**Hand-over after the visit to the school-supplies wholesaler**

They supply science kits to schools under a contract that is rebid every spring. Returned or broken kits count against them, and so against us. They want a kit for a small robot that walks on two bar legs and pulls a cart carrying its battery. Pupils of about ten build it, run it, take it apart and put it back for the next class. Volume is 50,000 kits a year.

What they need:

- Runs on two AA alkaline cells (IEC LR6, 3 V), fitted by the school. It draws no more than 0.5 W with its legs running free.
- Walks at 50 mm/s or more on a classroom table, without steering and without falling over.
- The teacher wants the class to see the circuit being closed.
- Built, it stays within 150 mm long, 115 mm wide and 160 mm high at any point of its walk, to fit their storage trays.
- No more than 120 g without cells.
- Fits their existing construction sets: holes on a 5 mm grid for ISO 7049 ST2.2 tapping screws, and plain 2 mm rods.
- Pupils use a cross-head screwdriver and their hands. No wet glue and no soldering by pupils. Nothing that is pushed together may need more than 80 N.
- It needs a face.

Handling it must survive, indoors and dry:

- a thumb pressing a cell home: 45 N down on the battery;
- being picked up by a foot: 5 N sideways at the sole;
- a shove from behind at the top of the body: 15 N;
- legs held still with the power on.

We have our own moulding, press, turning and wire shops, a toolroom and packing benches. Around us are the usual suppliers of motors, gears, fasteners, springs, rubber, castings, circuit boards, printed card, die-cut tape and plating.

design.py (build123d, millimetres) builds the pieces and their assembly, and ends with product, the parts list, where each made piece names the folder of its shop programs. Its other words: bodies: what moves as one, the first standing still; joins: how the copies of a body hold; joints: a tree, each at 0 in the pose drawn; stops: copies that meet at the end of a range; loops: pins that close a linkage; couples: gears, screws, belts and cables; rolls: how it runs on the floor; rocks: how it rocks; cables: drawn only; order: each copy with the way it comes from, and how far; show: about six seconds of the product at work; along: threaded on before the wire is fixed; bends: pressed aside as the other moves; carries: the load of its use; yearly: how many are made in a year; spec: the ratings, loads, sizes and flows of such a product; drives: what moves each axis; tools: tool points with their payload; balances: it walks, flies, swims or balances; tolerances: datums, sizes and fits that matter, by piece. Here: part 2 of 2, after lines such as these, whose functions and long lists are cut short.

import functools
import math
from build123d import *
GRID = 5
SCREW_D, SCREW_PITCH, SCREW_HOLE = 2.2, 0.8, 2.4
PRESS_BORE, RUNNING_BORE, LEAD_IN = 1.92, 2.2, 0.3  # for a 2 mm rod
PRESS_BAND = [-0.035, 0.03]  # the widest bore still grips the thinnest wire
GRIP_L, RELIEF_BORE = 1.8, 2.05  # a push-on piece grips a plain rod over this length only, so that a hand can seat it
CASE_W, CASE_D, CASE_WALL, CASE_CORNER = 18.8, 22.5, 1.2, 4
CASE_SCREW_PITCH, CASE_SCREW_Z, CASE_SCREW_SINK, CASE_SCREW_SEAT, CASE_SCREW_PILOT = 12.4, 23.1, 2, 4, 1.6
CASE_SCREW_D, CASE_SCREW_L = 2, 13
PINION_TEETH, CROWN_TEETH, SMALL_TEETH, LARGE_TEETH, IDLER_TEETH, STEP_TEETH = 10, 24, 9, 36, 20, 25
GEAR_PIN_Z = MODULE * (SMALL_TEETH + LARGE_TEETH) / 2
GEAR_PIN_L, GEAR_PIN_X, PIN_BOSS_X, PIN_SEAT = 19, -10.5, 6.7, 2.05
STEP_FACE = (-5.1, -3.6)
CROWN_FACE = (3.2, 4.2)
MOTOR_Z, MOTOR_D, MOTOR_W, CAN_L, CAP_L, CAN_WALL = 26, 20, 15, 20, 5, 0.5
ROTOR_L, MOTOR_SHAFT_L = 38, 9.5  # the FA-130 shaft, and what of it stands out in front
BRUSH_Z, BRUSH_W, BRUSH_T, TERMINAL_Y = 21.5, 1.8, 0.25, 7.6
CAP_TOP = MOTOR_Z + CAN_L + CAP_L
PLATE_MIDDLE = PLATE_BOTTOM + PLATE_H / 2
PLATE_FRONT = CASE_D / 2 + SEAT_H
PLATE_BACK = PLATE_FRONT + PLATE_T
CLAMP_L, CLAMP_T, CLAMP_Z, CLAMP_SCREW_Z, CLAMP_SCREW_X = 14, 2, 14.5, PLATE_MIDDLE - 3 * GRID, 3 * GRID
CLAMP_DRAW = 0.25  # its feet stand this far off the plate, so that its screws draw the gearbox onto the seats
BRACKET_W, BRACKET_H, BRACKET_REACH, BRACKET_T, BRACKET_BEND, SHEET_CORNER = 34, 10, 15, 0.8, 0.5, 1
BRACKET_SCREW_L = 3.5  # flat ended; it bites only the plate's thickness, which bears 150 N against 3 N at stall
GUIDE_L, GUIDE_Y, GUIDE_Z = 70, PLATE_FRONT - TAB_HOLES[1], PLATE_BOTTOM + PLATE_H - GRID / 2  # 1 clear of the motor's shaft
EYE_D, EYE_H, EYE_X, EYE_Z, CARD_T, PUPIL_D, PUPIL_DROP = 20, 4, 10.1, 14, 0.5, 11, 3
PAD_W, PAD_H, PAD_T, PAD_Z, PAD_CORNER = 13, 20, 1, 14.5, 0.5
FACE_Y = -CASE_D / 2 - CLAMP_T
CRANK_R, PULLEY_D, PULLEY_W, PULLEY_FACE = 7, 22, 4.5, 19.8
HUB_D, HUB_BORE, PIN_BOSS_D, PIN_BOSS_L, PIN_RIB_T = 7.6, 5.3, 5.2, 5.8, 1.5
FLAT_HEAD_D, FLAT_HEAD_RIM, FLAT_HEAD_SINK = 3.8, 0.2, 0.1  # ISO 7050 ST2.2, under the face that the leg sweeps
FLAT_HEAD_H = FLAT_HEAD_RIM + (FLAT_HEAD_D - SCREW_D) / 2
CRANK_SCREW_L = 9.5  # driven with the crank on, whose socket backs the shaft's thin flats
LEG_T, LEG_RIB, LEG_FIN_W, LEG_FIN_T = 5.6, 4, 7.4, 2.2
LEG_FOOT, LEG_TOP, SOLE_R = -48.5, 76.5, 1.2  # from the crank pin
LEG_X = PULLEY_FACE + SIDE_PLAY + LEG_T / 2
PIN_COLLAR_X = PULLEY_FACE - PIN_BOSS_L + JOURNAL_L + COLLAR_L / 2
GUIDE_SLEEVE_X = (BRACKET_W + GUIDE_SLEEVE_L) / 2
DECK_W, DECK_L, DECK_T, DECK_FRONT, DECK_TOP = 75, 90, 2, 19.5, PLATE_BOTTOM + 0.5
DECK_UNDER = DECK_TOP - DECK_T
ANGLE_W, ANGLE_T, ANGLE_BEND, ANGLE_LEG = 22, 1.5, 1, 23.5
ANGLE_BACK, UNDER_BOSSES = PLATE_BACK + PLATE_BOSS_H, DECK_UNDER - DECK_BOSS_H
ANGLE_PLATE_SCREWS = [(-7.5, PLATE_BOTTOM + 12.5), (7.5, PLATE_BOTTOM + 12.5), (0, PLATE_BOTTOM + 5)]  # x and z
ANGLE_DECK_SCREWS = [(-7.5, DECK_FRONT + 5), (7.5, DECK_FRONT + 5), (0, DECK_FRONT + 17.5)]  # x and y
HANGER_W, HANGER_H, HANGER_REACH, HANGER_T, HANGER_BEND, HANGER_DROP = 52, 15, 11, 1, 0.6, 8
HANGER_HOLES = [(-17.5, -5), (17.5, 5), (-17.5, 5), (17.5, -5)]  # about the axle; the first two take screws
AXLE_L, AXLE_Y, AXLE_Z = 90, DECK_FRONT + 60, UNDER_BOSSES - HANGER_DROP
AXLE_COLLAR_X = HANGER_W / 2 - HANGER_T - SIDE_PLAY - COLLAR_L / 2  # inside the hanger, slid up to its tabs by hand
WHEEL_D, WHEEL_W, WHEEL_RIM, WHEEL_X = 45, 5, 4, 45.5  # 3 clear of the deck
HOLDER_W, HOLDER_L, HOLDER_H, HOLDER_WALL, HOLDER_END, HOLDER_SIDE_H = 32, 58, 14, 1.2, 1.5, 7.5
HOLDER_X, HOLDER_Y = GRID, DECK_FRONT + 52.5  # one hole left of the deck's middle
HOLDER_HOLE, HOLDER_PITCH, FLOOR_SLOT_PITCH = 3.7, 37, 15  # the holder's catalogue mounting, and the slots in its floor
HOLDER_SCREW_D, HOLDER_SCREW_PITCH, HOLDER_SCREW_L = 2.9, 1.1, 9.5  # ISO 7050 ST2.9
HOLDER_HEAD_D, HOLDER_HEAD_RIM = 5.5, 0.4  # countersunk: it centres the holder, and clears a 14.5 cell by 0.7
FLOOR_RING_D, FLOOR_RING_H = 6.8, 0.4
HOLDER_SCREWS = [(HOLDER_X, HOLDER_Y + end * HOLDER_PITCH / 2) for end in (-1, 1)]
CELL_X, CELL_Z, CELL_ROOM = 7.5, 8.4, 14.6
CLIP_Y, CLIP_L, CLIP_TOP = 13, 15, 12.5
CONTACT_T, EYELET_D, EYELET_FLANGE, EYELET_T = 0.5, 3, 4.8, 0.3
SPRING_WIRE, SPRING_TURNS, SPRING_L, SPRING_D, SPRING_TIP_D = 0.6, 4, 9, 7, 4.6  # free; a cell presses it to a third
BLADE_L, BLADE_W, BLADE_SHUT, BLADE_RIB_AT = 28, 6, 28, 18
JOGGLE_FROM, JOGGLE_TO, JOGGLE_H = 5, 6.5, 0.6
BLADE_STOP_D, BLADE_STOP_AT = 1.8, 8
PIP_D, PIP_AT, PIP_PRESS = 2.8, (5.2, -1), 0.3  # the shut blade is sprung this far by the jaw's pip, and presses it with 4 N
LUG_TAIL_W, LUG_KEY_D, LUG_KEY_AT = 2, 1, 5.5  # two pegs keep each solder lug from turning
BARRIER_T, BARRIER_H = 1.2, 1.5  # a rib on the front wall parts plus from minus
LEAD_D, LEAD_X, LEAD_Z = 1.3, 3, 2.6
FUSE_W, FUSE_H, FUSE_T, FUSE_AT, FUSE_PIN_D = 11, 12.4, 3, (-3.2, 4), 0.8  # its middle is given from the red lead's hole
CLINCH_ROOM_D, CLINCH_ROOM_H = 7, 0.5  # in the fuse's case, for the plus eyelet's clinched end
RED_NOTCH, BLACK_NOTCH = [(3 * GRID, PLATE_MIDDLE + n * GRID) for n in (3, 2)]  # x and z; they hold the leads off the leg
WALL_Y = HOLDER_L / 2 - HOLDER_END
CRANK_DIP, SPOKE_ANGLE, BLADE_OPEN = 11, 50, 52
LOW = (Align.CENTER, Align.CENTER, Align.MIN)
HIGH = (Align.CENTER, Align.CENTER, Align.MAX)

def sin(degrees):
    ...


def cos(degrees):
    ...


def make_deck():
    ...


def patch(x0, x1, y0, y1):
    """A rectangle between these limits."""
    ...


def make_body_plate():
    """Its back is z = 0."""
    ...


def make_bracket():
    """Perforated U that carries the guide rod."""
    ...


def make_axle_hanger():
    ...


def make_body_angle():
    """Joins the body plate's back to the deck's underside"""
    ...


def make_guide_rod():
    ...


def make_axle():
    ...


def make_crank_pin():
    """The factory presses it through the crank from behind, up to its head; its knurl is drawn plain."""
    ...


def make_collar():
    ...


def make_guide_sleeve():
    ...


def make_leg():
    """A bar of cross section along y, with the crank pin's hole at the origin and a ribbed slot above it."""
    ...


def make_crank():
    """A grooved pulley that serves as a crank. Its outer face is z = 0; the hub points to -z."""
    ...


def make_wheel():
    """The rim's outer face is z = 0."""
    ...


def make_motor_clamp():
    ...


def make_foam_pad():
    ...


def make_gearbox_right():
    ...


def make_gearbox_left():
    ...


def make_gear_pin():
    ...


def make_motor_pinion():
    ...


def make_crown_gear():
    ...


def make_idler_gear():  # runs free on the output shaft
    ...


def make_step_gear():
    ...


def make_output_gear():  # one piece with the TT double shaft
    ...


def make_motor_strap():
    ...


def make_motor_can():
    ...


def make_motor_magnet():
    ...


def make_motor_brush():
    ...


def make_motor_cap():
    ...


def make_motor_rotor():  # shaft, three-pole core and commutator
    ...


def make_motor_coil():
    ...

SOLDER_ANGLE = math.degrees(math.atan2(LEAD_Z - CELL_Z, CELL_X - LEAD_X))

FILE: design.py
def make_cell_tray():
    with BuildPart() as tray:
        with BuildSketch(Plane.XZ) as end:
            Rectangle(HOLDER_W, HOLDER_H, align=(Align.CENTER, Align.MIN))
            fillet(end.vertices().group_by(Axis.Y)[-1], 3)
            fillet(end.vertices().group_by(Axis.Y)[0], 0.5)
        extrude(amount=HOLDER_L / 2, both=True)
        with BuildSketch(Plane.XZ):
            with Locations((0, HOLDER_WALL + HOLDER_H)):
                RectangleRounded(HOLDER_W - 2 * HOLDER_WALL, 2 * HOLDER_H, 4)
            with Locations((0, HOLDER_SIDE_H)):
                Rectangle(HOLDER_W, HOLDER_H, align=(Align.CENTER, Align.MIN))
        extrude(amount=WALL_Y, both=True, mode=Mode.SUBTRACT)
        # Clips curl over the cells
        with BuildSketch(Plane.XZ.offset(-CLIP_Y), Plane.XZ.offset(CLIP_Y)):
            with Locations((CELL_X, CELL_Z)):
                Circle(HOLDER_W / 2 - CELL_X - 0.05)
                Circle(CELL_ROOM / 2, mode=Mode.SUBTRACT)
            with Locations((CELL_X, HOLDER_SIDE_H)):
                Rectangle(CELL_ROOM, CLIP_TOP - HOLDER_SIDE_H, align=Align.MIN, mode=Mode.INTERSECT)
            mirror(about=Plane.YZ)
        extrude(amount=CLIP_L / 2, both=True)
        with Locations((0, 0, HOLDER_WALL)), GridLocations(0, 2 * CLIP_Y, 1, 2):
            Box(1, 4, 3, align=LOW)
        with Locations((0, 0, HOLDER_WALL + FLOOR_RING_H)), GridLocations(0, HOLDER_PITCH, 1, 2):
            Cylinder(FLOOR_RING_D / 2, FLOOR_RING_H, align=HIGH)
            Cylinder(HOLDER_HOLE / 2, 2 * HOLDER_WALL, align=HIGH, mode=Mode.SUBTRACT)
            Cone(HOLDER_HOLE / 2, HOLDER_HEAD_D / 2, (HOLDER_HEAD_D - HOLDER_HOLE) / 2, align=HIGH, mode=Mode.SUBTRACT)
        # The barrier between the solder lugs, and the pegs beside their tails
        with BuildSketch(Plane.XZ.offset(WALL_Y)):
            add(patch(-BARRIER_T / 2, BARRIER_T / 2, HOLDER_WALL, HOLDER_H - 1))
            with Locations(Pos(-CELL_X, CELL_Z) * Rot(0, 0, SOLDER_ANGLE) * Pos(LUG_KEY_AT, 0)), GridLocations(0, LUG_TAIL_W + LUG_KEY_D + 0.1, 1, 2):
                Circle(LUG_KEY_D / 2)
            mirror(about=Plane.YZ)
        extrude(amount=-BARRIER_H)
        # The shut blade stops on a peg of the rear wall
        with BuildSketch(Plane.XZ.offset(-WALL_Y)):
            with Locations(Pos(CELL_X, CELL_Z) * Rot(0, 0, 180 - BLADE_SHUT) * Pos(BLADE_STOP_AT, (BLADE_W + BLADE_STOP_D) / 2)):
                Circle(BLADE_STOP_D / 2)
        extrude(amount=BARRIER_H)
        with BuildSketch():
            with GridLocations(0, FLOOR_SLOT_PITCH, 1, 2):
                SlotCenterToCenter(GRID, 3)
        extrude(amount=HOLDER_WALL, mode=Mode.SUBTRACT)
        with Locations((0, 0, CELL_Z)), GridLocations(2 * CELL_X, 2 * WALL_Y + HOLDER_END, 2, 2):
            Cylinder(EYELET_D / 2, HOLDER_END, rotation=(90, 0, 0), mode=Mode.SUBTRACT)
        with Locations((0, -WALL_Y, LEAD_Z)), GridLocations(2 * LEAD_X, 0, 2, 1):
            Cylinder(LEAD_D / 2 + 0.2, HOLDER_END, rotation=(90, 0, 0), align=LOW, mode=Mode.SUBTRACT)
    return tray.part


# The contacts lie on an end wall's inner face, z = 0, about a cell's axis

def eyelet_for(grip):
    with BuildPart() as eyelet:
        with Locations((0, 0, grip)):
            Cylinder(EYELET_FLANGE / 2, EYELET_T, align=LOW)
            Cylinder(EYELET_D / 2, grip + HOLDER_END, align=HIGH)
        with BuildSketch(Plane.XY.offset(-HOLDER_END)):
            Circle(EYELET_D / 2 + 0.3)
            with PolarLocations(EYELET_D / 2 + 0.6, 6):
                Ellipse(1.2, 0.75)
        extrude(amount=-EYELET_T)
        Hole(EYELET_D / 2 - 0.4)
    return eyelet.part


def make_plus_eyelet():
    return eyelet_for(CONTACT_T)


def make_spring_eyelet():
    return eyelet_for(CONTACT_T + SPRING_WIRE)


def make_solder_lug():
    reach = math.hypot(CELL_X - LEAD_X, CELL_Z - LEAD_Z)
    with BuildPart() as lug:
        with BuildSketch():
            Circle(3)
            SlotCenterPoint((reach / 2, 0), (reach, 0), LUG_TAIL_W)
            Circle(EYELET_D / 2, mode=Mode.SUBTRACT)
        extrude(amount=CONTACT_T)
    return lug.part


def make_fuse():
    """It sits outside the front wall, whose inner face is z = 0. Its pin goes through the red lead's hole to the solder lug."""
    with BuildPart() as fuse:
        with BuildSketch(Plane.XY.offset(HOLDER_END)):
            with Locations(FUSE_AT):
                RectangleRounded(FUSE_W, FUSE_H, 1)
        extrude(amount=FUSE_T)
        with Locations((LEAD_X - CELL_X, CELL_Z - LEAD_Z, HOLDER_END)):
            Cylinder(CLINCH_ROOM_D / 2, CLINCH_ROOM_H, align=LOW, mode=Mode.SUBTRACT)
        Cylinder(FUSE_PIN_D / 2, HOLDER_END + FUSE_T / 2, align=LOW)
    return fuse.part


def make_switch_blade():
    """A springy strip, joggled off the wall so that it passes over the jaw."""
    underside = [(-BLADE_W, 0), (JOGGLE_FROM, 0), (JOGGLE_TO, JOGGLE_H), (BLADE_L + BLADE_W, JOGGLE_H)]
    with BuildPart() as blade:
        with BuildSketch(Plane.XZ):
            Polygon(*underside, *[(x, z + CONTACT_T) for x, z in reversed(underside)], align=None)
        extrude(amount=BLADE_W, both=True)
        with BuildSketch():
            SlotCenterPoint((BLADE_L / 2, 0), (BLADE_L, 0), BLADE_W)
            Circle(EYELET_D / 2 + 0.03, mode=Mode.SUBTRACT)
        extrude(amount=BLADE_W, both=True, mode=Mode.INTERSECT)
        with BuildSketch(Plane.XY.offset(JOGGLE_H + CONTACT_T)):
            with Locations((BLADE_RIB_AT, 0)):
                SlotOverall(10, 2)
        extrude(amount=0.35, taper=40)
    return blade.part


def make_switch_jaw():
    """The blade rides up on its domed pip"""
    rise = JOGGLE_H - CONTACT_T + PIP_PRESS
    ball = (PIP_D ** 2 / 4 + rise ** 2) / (2 * rise)
    with BuildPart() as jaw:
        with Locations((*PIP_AT, CONTACT_T + rise - ball)):
            Sphere(ball, rotation=(90, 0, 0))
        split(bisect_by=Plane.XY.offset(CONTACT_T))
        with BuildSketch():
            Circle(3)
            SlotCenterPoint((PIP_AT[0] / 2, PIP_AT[1]), PIP_AT, PIP_D + 0.4)
            Circle(EYELET_D / 2, mode=Mode.SUBTRACT)
        extrude(amount=CONTACT_T)
    return jaw.part


def make_cell_spring():
    """A conical coil; its first, flat turn is an eye that the eyelet clinches."""
    eye, base = (EYELET_D + SPRING_WIRE) / 2, SPRING_D / 2

    def wire(turns):
        radius = max(eye, base + 3 * (base - eye) * turns) if turns < 0 else base - (SPRING_D - SPRING_TIP_D) / 2 * turns / SPRING_TURNS
        return radius * cos(360 * turns), radius * sin(360 * turns), CONTACT_T + SPRING_WIRE / 2 + SPRING_L * max(turns, 0) / SPRING_TURNS

    with BuildPart() as spring:
        with BuildLine() as path:
            Spline(*[wire(k / 12) for k in range(-12, 12 * SPRING_TURNS + 1)])
        with BuildSketch(Plane(path.line @ 0, z_dir=path.line % 0)):
            Circle(SPRING_WIRE / 2)
        sweep(path=path.line)
    return spring.part


# ---------------------------------------------------------------- bought: eyes and screws

def make_eye_card():
    with BuildPart() as card:
        Cylinder(EYE_D / 2, CARD_T, align=LOW)
    return card.part


def make_eye_dome():
    foot, skin = EYE_D / 2 - 0.8, 0.25
    with BuildPart() as dome:
        with BuildSketch(Plane.XZ):
            Ellipse(foot, EYE_H - CARD_T)
            Rectangle(EYE_D, 2 * skin)
            Ellipse(foot - skin, EYE_H - CARD_T - skin, mode=Mode.SUBTRACT)
            Rectangle(EYE_D, EYE_D, align=Align.MIN, mode=Mode.INTERSECT)
        revolve(axis=Axis.Z)
    return dome.part


def make_pupil():
    with BuildPart() as pupil:
        Cylinder(PUPIL_D / 2, 0.3, align=LOW)
    return pupil.part


def cross_recess(d, top, depth):
    with BuildPart() as recess:
        with BuildSketch(Plane.XZ, Plane.YZ):
            Polygon((-0.55 * d, top), (-0.2 * d, top - depth), (0.2 * d, top - depth), (0.55 * d, top), align=None)
        extrude(amount=0.11 * d, both=True)
    return recess.part


def tapping_screw(d, length, blunt=False):
    head, high = 1.9 * d, 0.83 * d
    tip, point_l = (0.4 * d, 0.1 * d) if blunt else (0.1 * d, 0.8 * d)
    with BuildPart() as screw:
        with BuildSketch(Plane.XZ):
            with BuildLine():
                Polyline((0.33 * head, high), (0, high), (0, -length), (tip, -length), (d / 2, point_l - length), (d / 2, 0), (head / 2, 0), (head / 2, high / 2))
                TangentArc((head / 2, high / 2), (0.33 * head, high), tangent=(0, 1))
            make_face()
        revolve(axis=Axis.Z)
        add(cross_recess(d, high, 0.7 * high), mode=Mode.SUBTRACT)
    return screw.part


def make_screw():
    return tapping_screw(SCREW_D, 7)


def make_bracket_screw():
    return tapping_screw(SCREW_D, BRACKET_SCREW_L, blunt=True)


def make_clamp_screw():
    return tapping_screw(SCREW_D, 9.5)


def make_case_screw():
    return tapping_screw(CASE_SCREW_D, CASE_SCREW_L)


def countersunk_screw(d, length, head_d, rim):
    """Its top is z = 0."""
    high = rim + (head_d - d) / 2
    with BuildPart() as screw:
        with BuildSketch(Plane.XZ):
            Polygon((0, 0), (0, -length), (0.1 * d, -length), (d / 2, 0.8 * d - length), (d / 2, -high), (head_d / 2, -rim), (head_d / 2, 0), align=None)
        revolve(axis=Axis.Z)
        add(cross_recess(0.8 * d, 0, high), mode=Mode.SUBTRACT)
    return screw.part


def make_crank_screw():
    return countersunk_screw(SCREW_D, CRANK_SCREW_L, FLAT_HEAD_D, FLAT_HEAD_RIM)


def make_holder_screw():
    return countersunk_screw(HOLDER_SCREW_D, HOLDER_SCREW_L, HOLDER_HEAD_D, HOLDER_HEAD_RIM)


# ---------------------------------------------------------------- places

def leg_line(crank):
    """The crank pin's y and z at this crank angle, and the angle of the leg from it to the guide rod."""
    y, z = CRANK_R * cos(crank), CRANK_R * sin(crank)
    return y, z, math.degrees(math.atan2(GUIDE_Z - z, GUIDE_Y - y))


def footing(crank):
    """With this leg's heel on the floor: how far the robot tips back about its axle, and how far ahead of the axle the heel stands."""
    y, z, angle = leg_line(crank)
    along, back = LEG_FOOT + SOLE_R, LEG_FIN_W / 2 - SOLE_R
    ahead = AXLE_Y - (y + along * cos(angle) + back * sin(angle))
    below = AXLE_Z - (z + along * sin(angle) - back * cos(angle))
    reach, drop = math.hypot(ahead, below), WHEEL_D / 2 - SOLE_R
    return math.degrees(math.atan2(below, ahead) - math.asin(drop / reach)), math.sqrt(reach ** 2 - drop ** 2)


RIGHT, LEFT = SIDES = -1, 1
CRANK_ANGLE = {RIGHT: 180 + CRANK_DIP, LEFT: CRANK_DIP}  # the cranks are half a turn apart
PITCH = max(footing(angle)[0] for angle in CRANK_ANGLE.values())
STANCE = Pos(0, AXLE_Y / 2, WHEEL_D / 2) * Rot(-PITCH, 0, 0) * Pos(0, -AXLE_Y, -AXLE_Z)


def upright(x, y, z, turn=0):
    return STANCE * Pos(x, y, z) * Rot(0, 0, turn)


def sideways(side, x, y=0, z=0, turn=0):
    """A piece whose axis points to that side; its own x is turned from the rear upward by turn."""
    return STANCE * Plane((side * x, y, z), x_dir=(0, cos(turn), sin(turn)), z_dir=(side, 0, 0)).location


def facing(way, x, y, z, turn=0):
    """A piece whose axis points forward (-1) or back (1); its own x is turned from the left upward by turn."""
    return STANCE * Plane((x, y, z), x_dir=(cos(turn), 0, sin(turn)), z_dir=(0, way, 0)).location


def under(x, y, z):
    return STANCE * Pos(x, y, z) * Rot(180, 0, 0)


def contact(side, end, turn=0):
    """On the holder's front (-1) or rear (1) wall, at the right or the left cell."""
    return facing(-end, HOLDER_X + side * CELL_X, HOLDER_Y + end * WALL_Y, DECK_TOP + CELL_Z, turn)


def point(x, y, z):
    return list((STANCE * Pos(x, y, z)).position)


def direction(x, y, z):
    return list((Rot(-PITCH, 0, 0) * Pos(Vector(x, y, z).normalized())).position)


def meshed(angle, teeth, mate, toward):
    """The angle of a wheel that meshes with one at this angle, and lies that way from it."""
    return toward + 180 + 180 / mate - (angle - toward) * teeth / mate


PIN = {side: leg_line(angle)[:2] for side, angle in CRANK_ANGLE.items()}
LEG_ANGLE = {side: leg_line(angle)[2] for side, angle in CRANK_ANGLE.items()}
STEP_ANGLE = meshed(CRANK_DIP, LARGE_TEETH, SMALL_TEETH, 90)
IDLER_ANGLE = meshed(STEP_ANGLE, STEP_TEETH, IDLER_TEETH, 270)
CROWN_ANGLE = meshed(IDLER_ANGLE, LARGE_TEETH, SMALL_TEETH, 90)
ROTOR_ANGLE = 180 / PINION_TEETH - (CROWN_ANGLE - 90) * CROWN_TEETH / PINION_TEETH

if __name__ == "__main__":
    sleeve, collar, leg, crank, crank_pin, wheel = make_guide_sleeve(), make_collar(), make_leg(), make_crank(), make_crank_pin(), make_wheel()
    screw, clamp_screw, case_screw = make_screw(), make_clamp_screw(), make_case_screw()
    bracket_screw, holder_screw, crank_screw = make_bracket_screw(), make_holder_screw(), make_crank_screw()
    magnet, brush, coil = make_motor_magnet(), make_motor_brush(), make_motor_coil()
    plus_eyelet, spring_eyelet, lug, spring = make_plus_eyelet(), make_spring_eyelet(), make_solder_lug(), make_cell_spring()
    pad, card, dome, pupil = make_foam_pad(), make_eye_card(), make_eye_dome(), make_pupil()
    motor, rotor = upright(0, 0, MOTOR_Z), upright(0, 0, MOTOR_Z, ROTOR_ANGLE)
    assembly = Compound(children=[
        upright(0, DECK_FRONT + DECK_L / 2, DECK_UNDER) * make_deck(),  # Deck-1
        facing(-1, 0, PLATE_BACK, PLATE_MIDDLE) * make_body_plate(),  # Body plate-1
        upright(0, ANGLE_BACK, UNDER_BOSSES - ANGLE_T) * make_body_angle(),  # Body angle-1
        facing(-1, 0, PLATE_FRONT, GUIDE_Z - GRID / 2) * make_bracket(),  # Bracket-1
        under(0, AXLE_Y, UNDER_BOSSES) * make_axle_hanger(),  # Axle hanger-1
        facing(-1, 0, PLATE_FRONT - CLAMP_DRAW, CLAMP_Z) * make_motor_clamp(),  # Motor clamp-1
        sideways(RIGHT, 0, turn=180) * make_gearbox_right(),  # Gearbox right-1
        sideways(LEFT, 0) * make_gearbox_left(),  # Gearbox left-1
        sideways(LEFT, GEAR_PIN_X, 0, GEAR_PIN_Z) * make_gear_pin(),  # Gear pin-1
        sideways(LEFT, 0, turn=CRANK_DIP) * make_output_gear(),  # Output gear-1
        sideways(LEFT, 0, 0, GEAR_PIN_Z, STEP_ANGLE) * make_step_gear(),  # Step gear-1
        sideways(LEFT, 0, turn=IDLER_ANGLE) * make_idler_gear(),  # Idler gear-1
        sideways(LEFT, 0, 0, GEAR_PIN_Z, CROWN_ANGLE) * make_crown_gear(),  # Crown gear-1
        upright(0, 0, MOTOR_Z - MOTOR_SHAFT_L, ROTOR_ANGLE) * make_motor_pinion(),  # Motor pinion-1
        motor * make_motor_can(),  # Motor can-1
        motor * make_motor_cap(),  # Motor cap-1
        *[motor * Rot(0, 0, turn) * magnet for turn in (0, 180)],  # Motor magnet
        *[motor * Pos(0, 0, BRUSH_Z) * Rot(turn, 0, 0) * brush for turn in (0, 180)],  # Motor brush
        rotor * make_motor_rotor(),  # Motor rotor-1
        *[rotor * Rot(0, 0, turn) * coil for turn in (0, 120, 240)],  # Motor coil
        upright(0, 0, CAP_TOP) * make_motor_strap(),  # Motor strap-1
        *[sideways(RIGHT, CASE_W / 2 - CASE_SCREW_SINK, s * CASE_SCREW_PITCH / 2, CASE_SCREW_Z) * case_screw for s in SIDES],  # Case screw
        *[sideways(s, PULLEY_FACE, turn=CRANK_ANGLE[s]) * crank for s in SIDES],  # Crank
        *[sideways(s, PULLEY_FACE - PIN_BOSS_L, *PIN[s]) * crank_pin for s in SIDES],  # Crank pin
        *[sideways(LEFT, s * LEG_X, *PIN[s], LEG_ANGLE[s] - 90) * leg for s in SIDES],  # Leg
        sideways(LEFT, -GUIDE_L / 2, GUIDE_Y, GUIDE_Z) * make_guide_rod(),  # Guide rod-1
        sideways(LEFT, -AXLE_L / 2, AXLE_Y, AXLE_Z) * make_axle(),  # Axle-1
        *[sideways(s, WHEEL_X, AXLE_Y, AXLE_Z, SPOKE_ANGLE) * wheel for s in SIDES],  # Wheel
        *[sideways(s, PIN_COLLAR_X, *PIN[s]) * collar for s in SIDES],  # Collar
        *[sideways(s, AXLE_COLLAR_X, AXLE_Y, AXLE_Z) * collar for s in SIDES],  # Collar
        *[sideways(s, GUIDE_SLEEVE_X, GUIDE_Y, GUIDE_Z) * sleeve for s in SIDES],  # Guide sleeve
        upright(HOLDER_X, HOLDER_Y, DECK_TOP) * make_cell_tray(),  # Cell tray-1
        *[place * plus_eyelet for place in (contact(RIGHT, -1), contact(LEFT, 1))],  # Plus eyelet
        *[place * spring_eyelet for place in (contact(LEFT, -1), contact(RIGHT, 1))],  # Spring eyelet
        *[place * lug for place in (contact(RIGHT, -1, SOLDER_ANGLE), contact(LEFT, -1, 180 - SOLDER_ANGLE))],  # Solder lug
        *[place * spring for place in (contact(LEFT, -1), contact(RIGHT, 1, -60))],  # Cell spring
        contact(RIGHT, 1, 90 - BLADE_SHUT) * make_switch_jaw(),  # Switch jaw-1
        contact(LEFT, 1, 180 - BLADE_OPEN) * make_switch_blade(),  # Switch blade-1
        facing(-1, HOLDER_X - LEAD_X, HOLDER_Y - WALL_Y, DECK_TOP + LEAD_Z) * make_fuse(),  # Fuse-1
        *[facing(-1, s * EYE_X, FACE_Y, PAD_Z) * pad for s in SIDES],  # Foam pad
        *[facing(-1, s * EYE_X, FACE_Y - PAD_T, EYE_Z) * card for s in SIDES],  # Eye card
        *[facing(-1, s * EYE_X, FACE_Y - PAD_T - CARD_T, EYE_Z) * dome for s in SIDES],  # Eye dome
        *[facing(-1, s * EYE_X, FACE_Y - PAD_T - CARD_T, EYE_Z - PUPIL_DROP) * pupil for s in SIDES],  # Pupil
        *[facing(1, x, ANGLE_BACK + ANGLE_T, z) * screw for x, z in ANGLE_PLATE_SCREWS],  # Screw
        *[under(x, y, UNDER_BOSSES - ANGLE_T) * screw for x, y in ANGLE_DECK_SCREWS],  # Screw
        *[under(x, AXLE_Y + y, UNDER_BOSSES - HANGER_T) * screw for x, y in HANGER_HOLES[:2]],  # Screw
        *[facing(-1, s * GRID / 2, PLATE_FRONT - BRACKET_T, GUIDE_Z) * bracket_screw for s in SIDES],  # Bracket screw
        *[facing(1, s * CLAMP_SCREW_X, PLATE_BACK, CLAMP_SCREW_Z) * clamp_screw for s in SIDES],  # Clamp screw
        *[upright(x, y, DECK_TOP + HOLDER_WALL + FLOOR_RING_H + HOLDER_HEAD_RIM) * holder_screw for x, y in HOLDER_SCREWS],  # Holder screw
        *[sideways(s, PULLEY_FACE - FLAT_HEAD_SINK) * crank_screw for s in SIDES],  # Crank screw
    ])


# ---------------------------------------------------------------- the product

def made(folder, material, finish, **more):
    return {"folder": folder, "material": material, "finish": finish, **more}


def unit(name, material, finish, grams, **more):
    return {"bought": name, "material": material, "finish": finish, "grams": grams, **more}


def own_thread(name, start, length, grams, d=SCREW_D, pitch=SCREW_PITCH):
    thread = {"male": True, "d": d, "pitch": -pitch, "from": [0, 0, -start], "to": [0, 0, -length]}
    return unit(name, "steel", "zinc steel", grams, threads=[thread])


def hinge(name, on, at, axis=(1, 0, 0), **more):
    return {"name": name, "type": "hinge", "on": on, "moves": name, "at": point(*at), "axis": direction(*axis), **more}


def copies(name, *numbers):
    return [f"{name}-{n}" for n in numbers]


def put(names, way, travel):
    return {"put": names, "from": direction(*way), "travel": travel}


def lead(finish, *route):
    """Each stop of the route is a place, or a place and the way that the lead runs there."""
    return {"d": LEAD_D, "finish": finish,
            "through": [["frame", point(*stop[:3]), *([direction(*stop[3:])] if stop[3:] else [])] for stop in route]}


def clipped(x, z):
    """The stops of a lead that runs forward through a notch of the body plate."""
    return [(x, y, z, *FRONT) for y in (PLATE_BACK + 1, PLATE_FRONT - 0.5)]


def walk(turns, seconds, step=20):
    """The lower foot stays where it is on the floor: it lifts the body about the axle and draws the cart after it."""
    moves, rolled = [], 0
    for turned in range(step, 360 * turns + 1, step):
        standing = max((angle + turned for angle in CRANK_ANGLE.values()), key=lambda angle: footing(angle)[0])
        pitch, ahead = footing(standing)
        rolled += footing(standing - step)[1] - ahead
        moves.append({"move": {"crank": turned, "rock": round(pitch - PITCH, 2), "roll": round(rolled, 1)},
                      "seconds": seconds * step / (360 * turns), "steady": True})
    return moves


MOTOR = "TT gear motor 48:1 with double shaft, brushed DC 3 V 0.5 W"
HOLDER = "2 x AA cell holder 3 V with knife switch, 0.75 A resettable fuse and leads"
EYE = "wiggle eye 20 mm"
TO_LEFT, TO_RIGHT, BACK, FRONT, UP, DOWN = (1, 0, 0), (-1, 0, 0), (0, 1, 0), (0, -1, 0), (0, 0, 1), (0, 0, -1)
MOTOR_COPIES = ["Gearbox right-1", "Gearbox left-1", "Gear pin-1", "Output gear-1", "Step gear-1", "Idler gear-1", "Crown gear-1",
                "Motor pinion-1", "Motor strap-1", "Motor can-1", "Motor cap-1", "Motor rotor-1", *copies("Case screw", 1, 2),
                *copies("Motor magnet", 1, 2), *copies("Motor brush", 1, 2), *copies("Motor coil", 1, 2, 3)]
HOLDER_COPIES = ["Cell tray-1", "Fuse-1", "Switch jaw-1", "Switch blade-1", *copies("Plus eyelet", 1, 2), *copies("Spring eyelet", 1, 2),
                 *copies("Solder lug", 1, 2), *copies("Cell spring", 1, 2)]
SOLDER_Y, SOLDER_Z = HOLDER_Y - WALL_Y, DECK_TOP + LEAD_Z
TERMINAL_X, TERMINAL_Z = MOTOR_W / 2 + BRUSH_T, MOTOR_Z + BRUSH_Z
FOOT = point(-LEG_X, PIN[RIGHT][0] + LEG_FOOT * cos(LEG_ANGLE[RIGHT]), PIN[RIGHT][1] + LEG_FOOT * sin(LEG_ANGLE[RIGHT]))

product = {
    "name": "Two-legged walking robot kit with cart",
    "yearly": 50000,
    "pieces": {
        "Deck": made("deck", "ABS", "#e8bc10 plastic"),
        "Body plate": made("body_plate", "ABS", "#2a7cc8 plastic"),
        "Body angle": made("body_angle", "steel DC01", "nickel"),
        "Bracket": made("bracket", "steel DC01", "nickel"),
        "Axle hanger": made("axle_hanger", "steel DC01", "nickel"),
        "Motor clamp": made("motor_clamp", "ABS", "#48c428 plastic"),
        "Crank": made("crank", "PP", "#1c62a8 plastic"),
        "Crank pin": made("crank_pin", "steel C45", "nickel"),
        "Leg": made("leg", "ABS", "#f0b40c plastic"),
        "Guide rod": made("guide_rod", "steel C45", "nickel"),
        "Axle": made("axle", "steel C45", "nickel"),
        "Wheel": made("wheel", "PP", "black plastic"),
        "Collar": made("collar", "HDPE", "#f06a14 plastic"),
        "Guide sleeve": made("guide_sleeve", "HDPE", "#f06a14 plastic"),
        "Foam pad": made("foam_pad", "foam", "white plastic"),  # double-sided PE foam tape
        "Gearbox right": unit(MOTOR, "ABS", "#cfc01e plastic", 3.2),
        "Gearbox left": unit(MOTOR, "ABS", "#cfc01e plastic", 3.3),
        "Gear pin": unit(MOTOR, "steel", "nickel", 0.5),
        "Output gear": unit(MOTOR, "acetal (POM)", "white plastic", 1.6),
        "Step gear": unit(MOTOR, "PA6", "white plastic", 0.3),
        "Idler gear": unit(MOTOR, "acetal (POM)", "white plastic", 1.1),
        "Crown gear": unit(MOTOR, "PA6", "white plastic", 0.3),
        "Motor pinion": unit(MOTOR, "acetal (POM)", "white plastic", 0.1),
        "Motor strap": unit(MOTOR, "TPU", "clear", 0.5, flexible=True),
        "Case screw": own_thread(MOTOR, 0, CASE_SCREW_L, 0.4, CASE_SCREW_D),
        "Motor can": unit(MOTOR, "steel", "#55585a paint", 5.5),
        "Motor cap": unit(MOTOR, "PA6", "#f58220 plastic", 1.2),
        "Motor magnet": unit(MOTOR, "ferrite", "dark grey plastic", 2.1),
        "Motor brush": unit(MOTOR, "brass", "brass", 0.05),
        "Motor rotor": unit(MOTOR, "steel", "steel", 4.5),
        "Motor coil": unit(MOTOR, "copper", "copper", 0.7),
        "Cell tray": unit(HOLDER, "ABS", "black plastic", 6),
        "Plus eyelet": unit(HOLDER, "brass", "nickel", 0.15),
        "Spring eyelet": unit(HOLDER, "brass", "nickel", 0.15),
        "Solder lug": unit(HOLDER, "brass", "brass", 0.15),
        "Cell spring": unit(HOLDER, "spring steel", "nickel", 0.2),
        "Switch jaw": unit(HOLDER, "brass", "brass", 0.15),
        "Fuse": unit(HOLDER, "PA6", "#e8bc10 plastic", 0.45),
        "Switch blade": unit(HOLDER, "brass", "brass", 0.9, flexible=True),
        "Eye card": unit(EYE, "card", "white plastic", 0.15),
        "Eye dome": unit(EYE, "PET", "clear", 0.12),
        "Pupil": unit(EYE, "PET", "black plastic", 0.04, rattles=True),
        "Screw": {"bought": "TAPPING 2.2x7"},
        "Bracket screw": own_thread("pan-head tapping screw 2.2 x 3.5, flat end", 0, BRACKET_SCREW_L, 0.25),
        "Clamp screw": {"bought": "TAPPING 2.2x9.5"},
        "Holder screw": own_thread("countersunk tapping screw ISO 7050 ST2.9 x 9.5", HOLDER_HEAD_RIM + (HOLDER_HEAD_D - HOLDER_SCREW_D) / 2,
                                   HOLDER_SCREW_L, 0.45, HOLDER_SCREW_D, HOLDER_SCREW_PITCH),
        "Crank screw": own_thread("countersunk tapping screw ISO 7050 ST2.2 x 9.5", FLAT_HEAD_H, CRANK_SCREW_L, 0.25),
    },
    "tolerances": {name: {"features": [{"at": [0, 0, z], "d": PRESS_BORE, "size": PRESS_BAND}]}
                   for name, z in (("Collar", 0), ("Guide sleeve", 0), ("Wheel", AXLE_L / 2 - WHEEL_X - GRIP_L))},
    "bodies": {
        "frame": ["Deck-1", "Body plate-1"],
        "crank": ["Output gear-1", *copies("Crank", 1, 2), *copies("Crank screw", 1, 2), *copies("Crank pin", 1, 2), *copies("Collar", 1, 2)],
        "right leg": ["Leg-1"],
        "left leg": ["Leg-2"],
        "step gear": ["Step gear-1"],
        "idler gear": ["Idler gear-1"],
        "crown gear": ["Crown gear-1"],
        "rotor": ["Motor rotor-1", "Motor pinion-1", *copies("Motor coil", 1, 2, 3)],
        "axle": ["Axle-1", *copies("Wheel", 1, 2), *copies("Collar", 3, 4)],
        "switch": ["Switch blade-1"],
    },
    "joins": [
        *[[f"Crank-{n}", "Output gear-1", "press"] for n in (1, 2)],
        *[[f"Crank pin-{n}", f"Crank-{n}", "press"] for n in (1, 2)],
        *[[f"Collar-{n}", f"Crank pin-{n}", "press"] for n in (1, 2)],
        *[[f"Guide sleeve-{n}", "Guide rod-1", "press"] for n in (1, 2)],
        *[[name, "Axle-1", "press"] for name in copies("Collar", 3, 4) + copies("Wheel", 1, 2)],
        *[[f"Foam pad-{n}", other, "glue"] for n in (1, 2) for other in ("Motor clamp-1", f"Eye card-{n}")],
    ],
    "joints": [
        hinge("crank", "frame", (0, 0, 0)),
        hinge("right leg", "crank", (-LEG_X, *PIN[RIGHT])),
        hinge("left leg", "crank", (LEG_X, *PIN[LEFT])),
        hinge("step gear", "frame", (STEP_FACE[0], 0, GEAR_PIN_Z)),
        hinge("idler gear", "frame", (0, 0, 0)),
        hinge("crown gear", "frame", (CROWN_FACE[0], 0, GEAR_PIN_Z)),
        hinge("rotor", "frame", (0, 0, MOTOR_Z), UP),
        hinge("axle", "frame", (0, AXLE_Y, AXLE_Z)),
        hinge("switch", "frame", (HOLDER_X + CELL_X, HOLDER_Y + WALL_Y - CONTACT_T / 2, DECK_TOP + CELL_Z), BACK,
              range=[BLADE_SHUT - BLADE_OPEN, 110], holds_by=["Switch blade-1", "Plus eyelet-2"]),
    ],
    "stops": [{"joint": "switch", "at": BLADE_SHUT - BLADE_OPEN, "between": ["Switch blade-1", "Cell tray-1"]}],
    "bends": [["Switch blade-1", "Switch jaw-1"]],
    "loops": [{"type": "slot", "between": [name, "frame"], "at": point(s * LEG_X, GUIDE_Y, GUIDE_Z), "axis": [1, 0, 0],
               "along": direction(0, cos(LEG_ANGLE[s]), sin(LEG_ANGLE[s]))} for s, name in zip(SIDES, ("right leg", "left leg"))],
    "couples": [
        {"follows": "step gear", "drive": "crank", "ratio": -LARGE_TEETH / SMALL_TEETH, "between": ["Step gear-1", "Output gear-1"]},
        {"follows": "idler gear", "drive": "step gear", "ratio": -STEP_TEETH / IDLER_TEETH, "between": ["Idler gear-1", "Step gear-1"]},
        {"follows": "crown gear", "drive": "idler gear", "ratio": -LARGE_TEETH / SMALL_TEETH, "between": ["Crown gear-1", "Idler gear-1"]},
        {"follows": "rotor", "drive": "crown gear", "ratio": -CROWN_TEETH / PINION_TEETH, "between": ["Motor pinion-1", "Crown gear-1"]},
    ],
    # On 3 V the motor runs free at 4,300 rpm and stalls at 1.2 mN m; 48:1 at 70% makes that 90 rpm free, 0.02 N m at half
    # speed and 0.04 N m stalled. Lifting the body with its cells takes 0.005 N m at most, before friction.
    "drives": [{"joint": "crank", "by": ["Motor can-1", "Motor rotor-1"], "rated": 0.02, "peak": 0.04, "speed": 540, "brake": False}],
    "tools": [{"on": "Cell tray-1", "at": point(HOLDER_X, HOLDER_Y, DECK_TOP + CELL_Z), "payload_kg": 0.046}],  # the cart carries two AA cells
    "carries": [{"on": ["Cell tray-1"], "newtons": 0.45}],
    "balances": True,  # it walks; one foot and the two wheels carry it, with no control
    "rolls": {"along": [0, -1, 0], "wheels": [["axle", "Wheel-1"], ["axle", "Wheel-2"]]},
    "rocks": {"axis": [-1, 0, 0], "centre": point(0, AXLE_Y, AXLE_Z), "range": [0, 6]},
    # One rail: 3 V from the two AA cells that the user puts in; 0.15 A running free, 0.7 A stalled, on 26 AWG leads.
    # Right cell's plus > Plus eyelet-1 > Solder lug-1 > Fuse-1 > red lead > Motor brush-1 > coils > Motor brush-2 > black lead >
    # Solder lug-2 > Cell spring-1 > left cell > Plus eyelet-2 > Switch blade-1 > Switch jaw-1 > Cell spring-2 > right cell's minus.
    # The knife switch is the only control and the stop; there is no driver, brake, encoder or sensor. Fuse-1 carries
    # 0.75 A and opens at 1.5 A, but can't stop a short across a single cell, so the kit is for alkaline cells only. The leads come with the holder. They are soldered to the bare gearmotor on the bench, red to the tab
    # that will lie next to the plate, and pressed into the plate's open notches last, so that all comes apart without unsoldering.
    "cables": [
        lead("#a82028 plastic", (HOLDER_X - LEAD_X, SOLDER_Y - HOLDER_END - FUSE_T, SOLDER_Z, *FRONT), (2, 33, SOLDER_Z, *FRONT), (1, 24, 13.5, *UP), (2, 17.5, 53.5, *UP),
             (10, 17.5, 63.5, *TO_LEFT), (18, 21, 51.5, *DOWN), *clipped(*RED_NOTCH), (12.5, 5.5, 46, -0.8, 0, 0.6), (TERMINAL_X, TERMINAL_Y, TERMINAL_Z, -1, 0.6, 0.3)),
        lead("black plastic", (HOLDER_X + LEAD_X, SOLDER_Y, SOLDER_Z, *FRONT), (7, 35, SOLDER_Z, *FRONT), (4, 26, 13.5, *UP), (1.5, 20.5, 53.5, *UP),
             (7.5, 20.5, 61, *TO_LEFT), (14, 23.5, 48, *DOWN), *clipped(*BLACK_NOTCH), (14, -2, 43, 0, -1, 0.5), (TERMINAL_X, -TERMINAL_Y, TERMINAL_Z, -1, -0.3, 0.4)),
    ],
    "order": [
        # The clamp lies on its face; gearmotor, plate, angle and their screws all come from above
        {"group": "body", "steps": [
            {"group": "plate", "steps": [{"put": ["Body plate-1"]}, put(["Bracket-1"], FRONT, 15), put(copies("Bracket screw", 1, 2), FRONT, 20)]},
            {"put": ["Motor clamp-1"]},
            put(MOTOR_COPIES, BACK, 30),
            put(["@plate"], BACK, 30),
            put(copies("Clamp screw", 1, 2), BACK, 15),
            put(["Body angle-1"], BACK, 10),
            put(copies("Screw", 1, 2, 3), BACK, 15),
        ]},
        {"put": ["Deck-1"]},
        put(["Axle hanger-1"], DOWN, 15),
        put(copies("Screw", 7, 8), DOWN, 20),
        put(["@body"], FRONT, 30),
        put(copies("Screw", 4, 5, 6), DOWN, 20),
        put(HOLDER_COPIES, UP, 20),
        put(copies("Holder screw", 1, 2), UP, 25),
        put(copies("Collar", 3, 4), DOWN, 10),
        put(["Axle-1"], TO_RIGHT, 90),
        put(["Wheel-1"], TO_RIGHT, 15),
        put(["Wheel-2"], TO_LEFT, 15),
        put(["Guide rod-1"], TO_RIGHT, 60),
        *[step for n, way, inward in ((1, TO_RIGHT, TO_LEFT), (2, TO_LEFT, TO_RIGHT)) for step in (
            {"group": f"crank {n}", "steps": [{"put": [f"Crank-{n}"]}, put([f"Crank pin-{n}"], inward, 25)]},  # supplied ready pressed
            put([f"@crank {n}"], way, 15),
            put([f"Crank screw-{n}"], way, 20),
            put([f"Guide sleeve-{n}"], way, 22),
            put([f"Leg-{n}"], way, 18),
            put([f"Collar-{n}"], way, 12),
            put([f"Foam pad-{n}"], FRONT, 10),
            put([f"Eye card-{n}", f"Eye dome-{n}", f"Pupil-{n}"], FRONT, 10),
        )],
    ],
    "show": [
        {"move": {"switch": BLADE_SHUT - BLADE_OPEN}, "seconds": 0.7},
        *walk(3, 4.5),
        {"move": {"switch": 0}, "seconds": 0.7},
    ],
    "spec": {"grams": 100,  # an estimate, without cells
             "volts": 3, "watts": 0.5,  # drawn from the cells when running free
             "loads": [{"joint": "crank", "newton_metres": 0.04},
                       {"on": "Cell tray-1", "newtons": 45, "way": direction(*DOWN)},  # a thumb that presses a cell home
                       {"on": "Leg-1", "newtons": 5, "way": direction(*TO_LEFT), "at": FOOT},  # picked up by its feet
                       {"on": "Body plate-1", "newtons": 15, "way": direction(*FRONT), "at": point(0, PLATE_BACK, GUIDE_Z)}]},
}
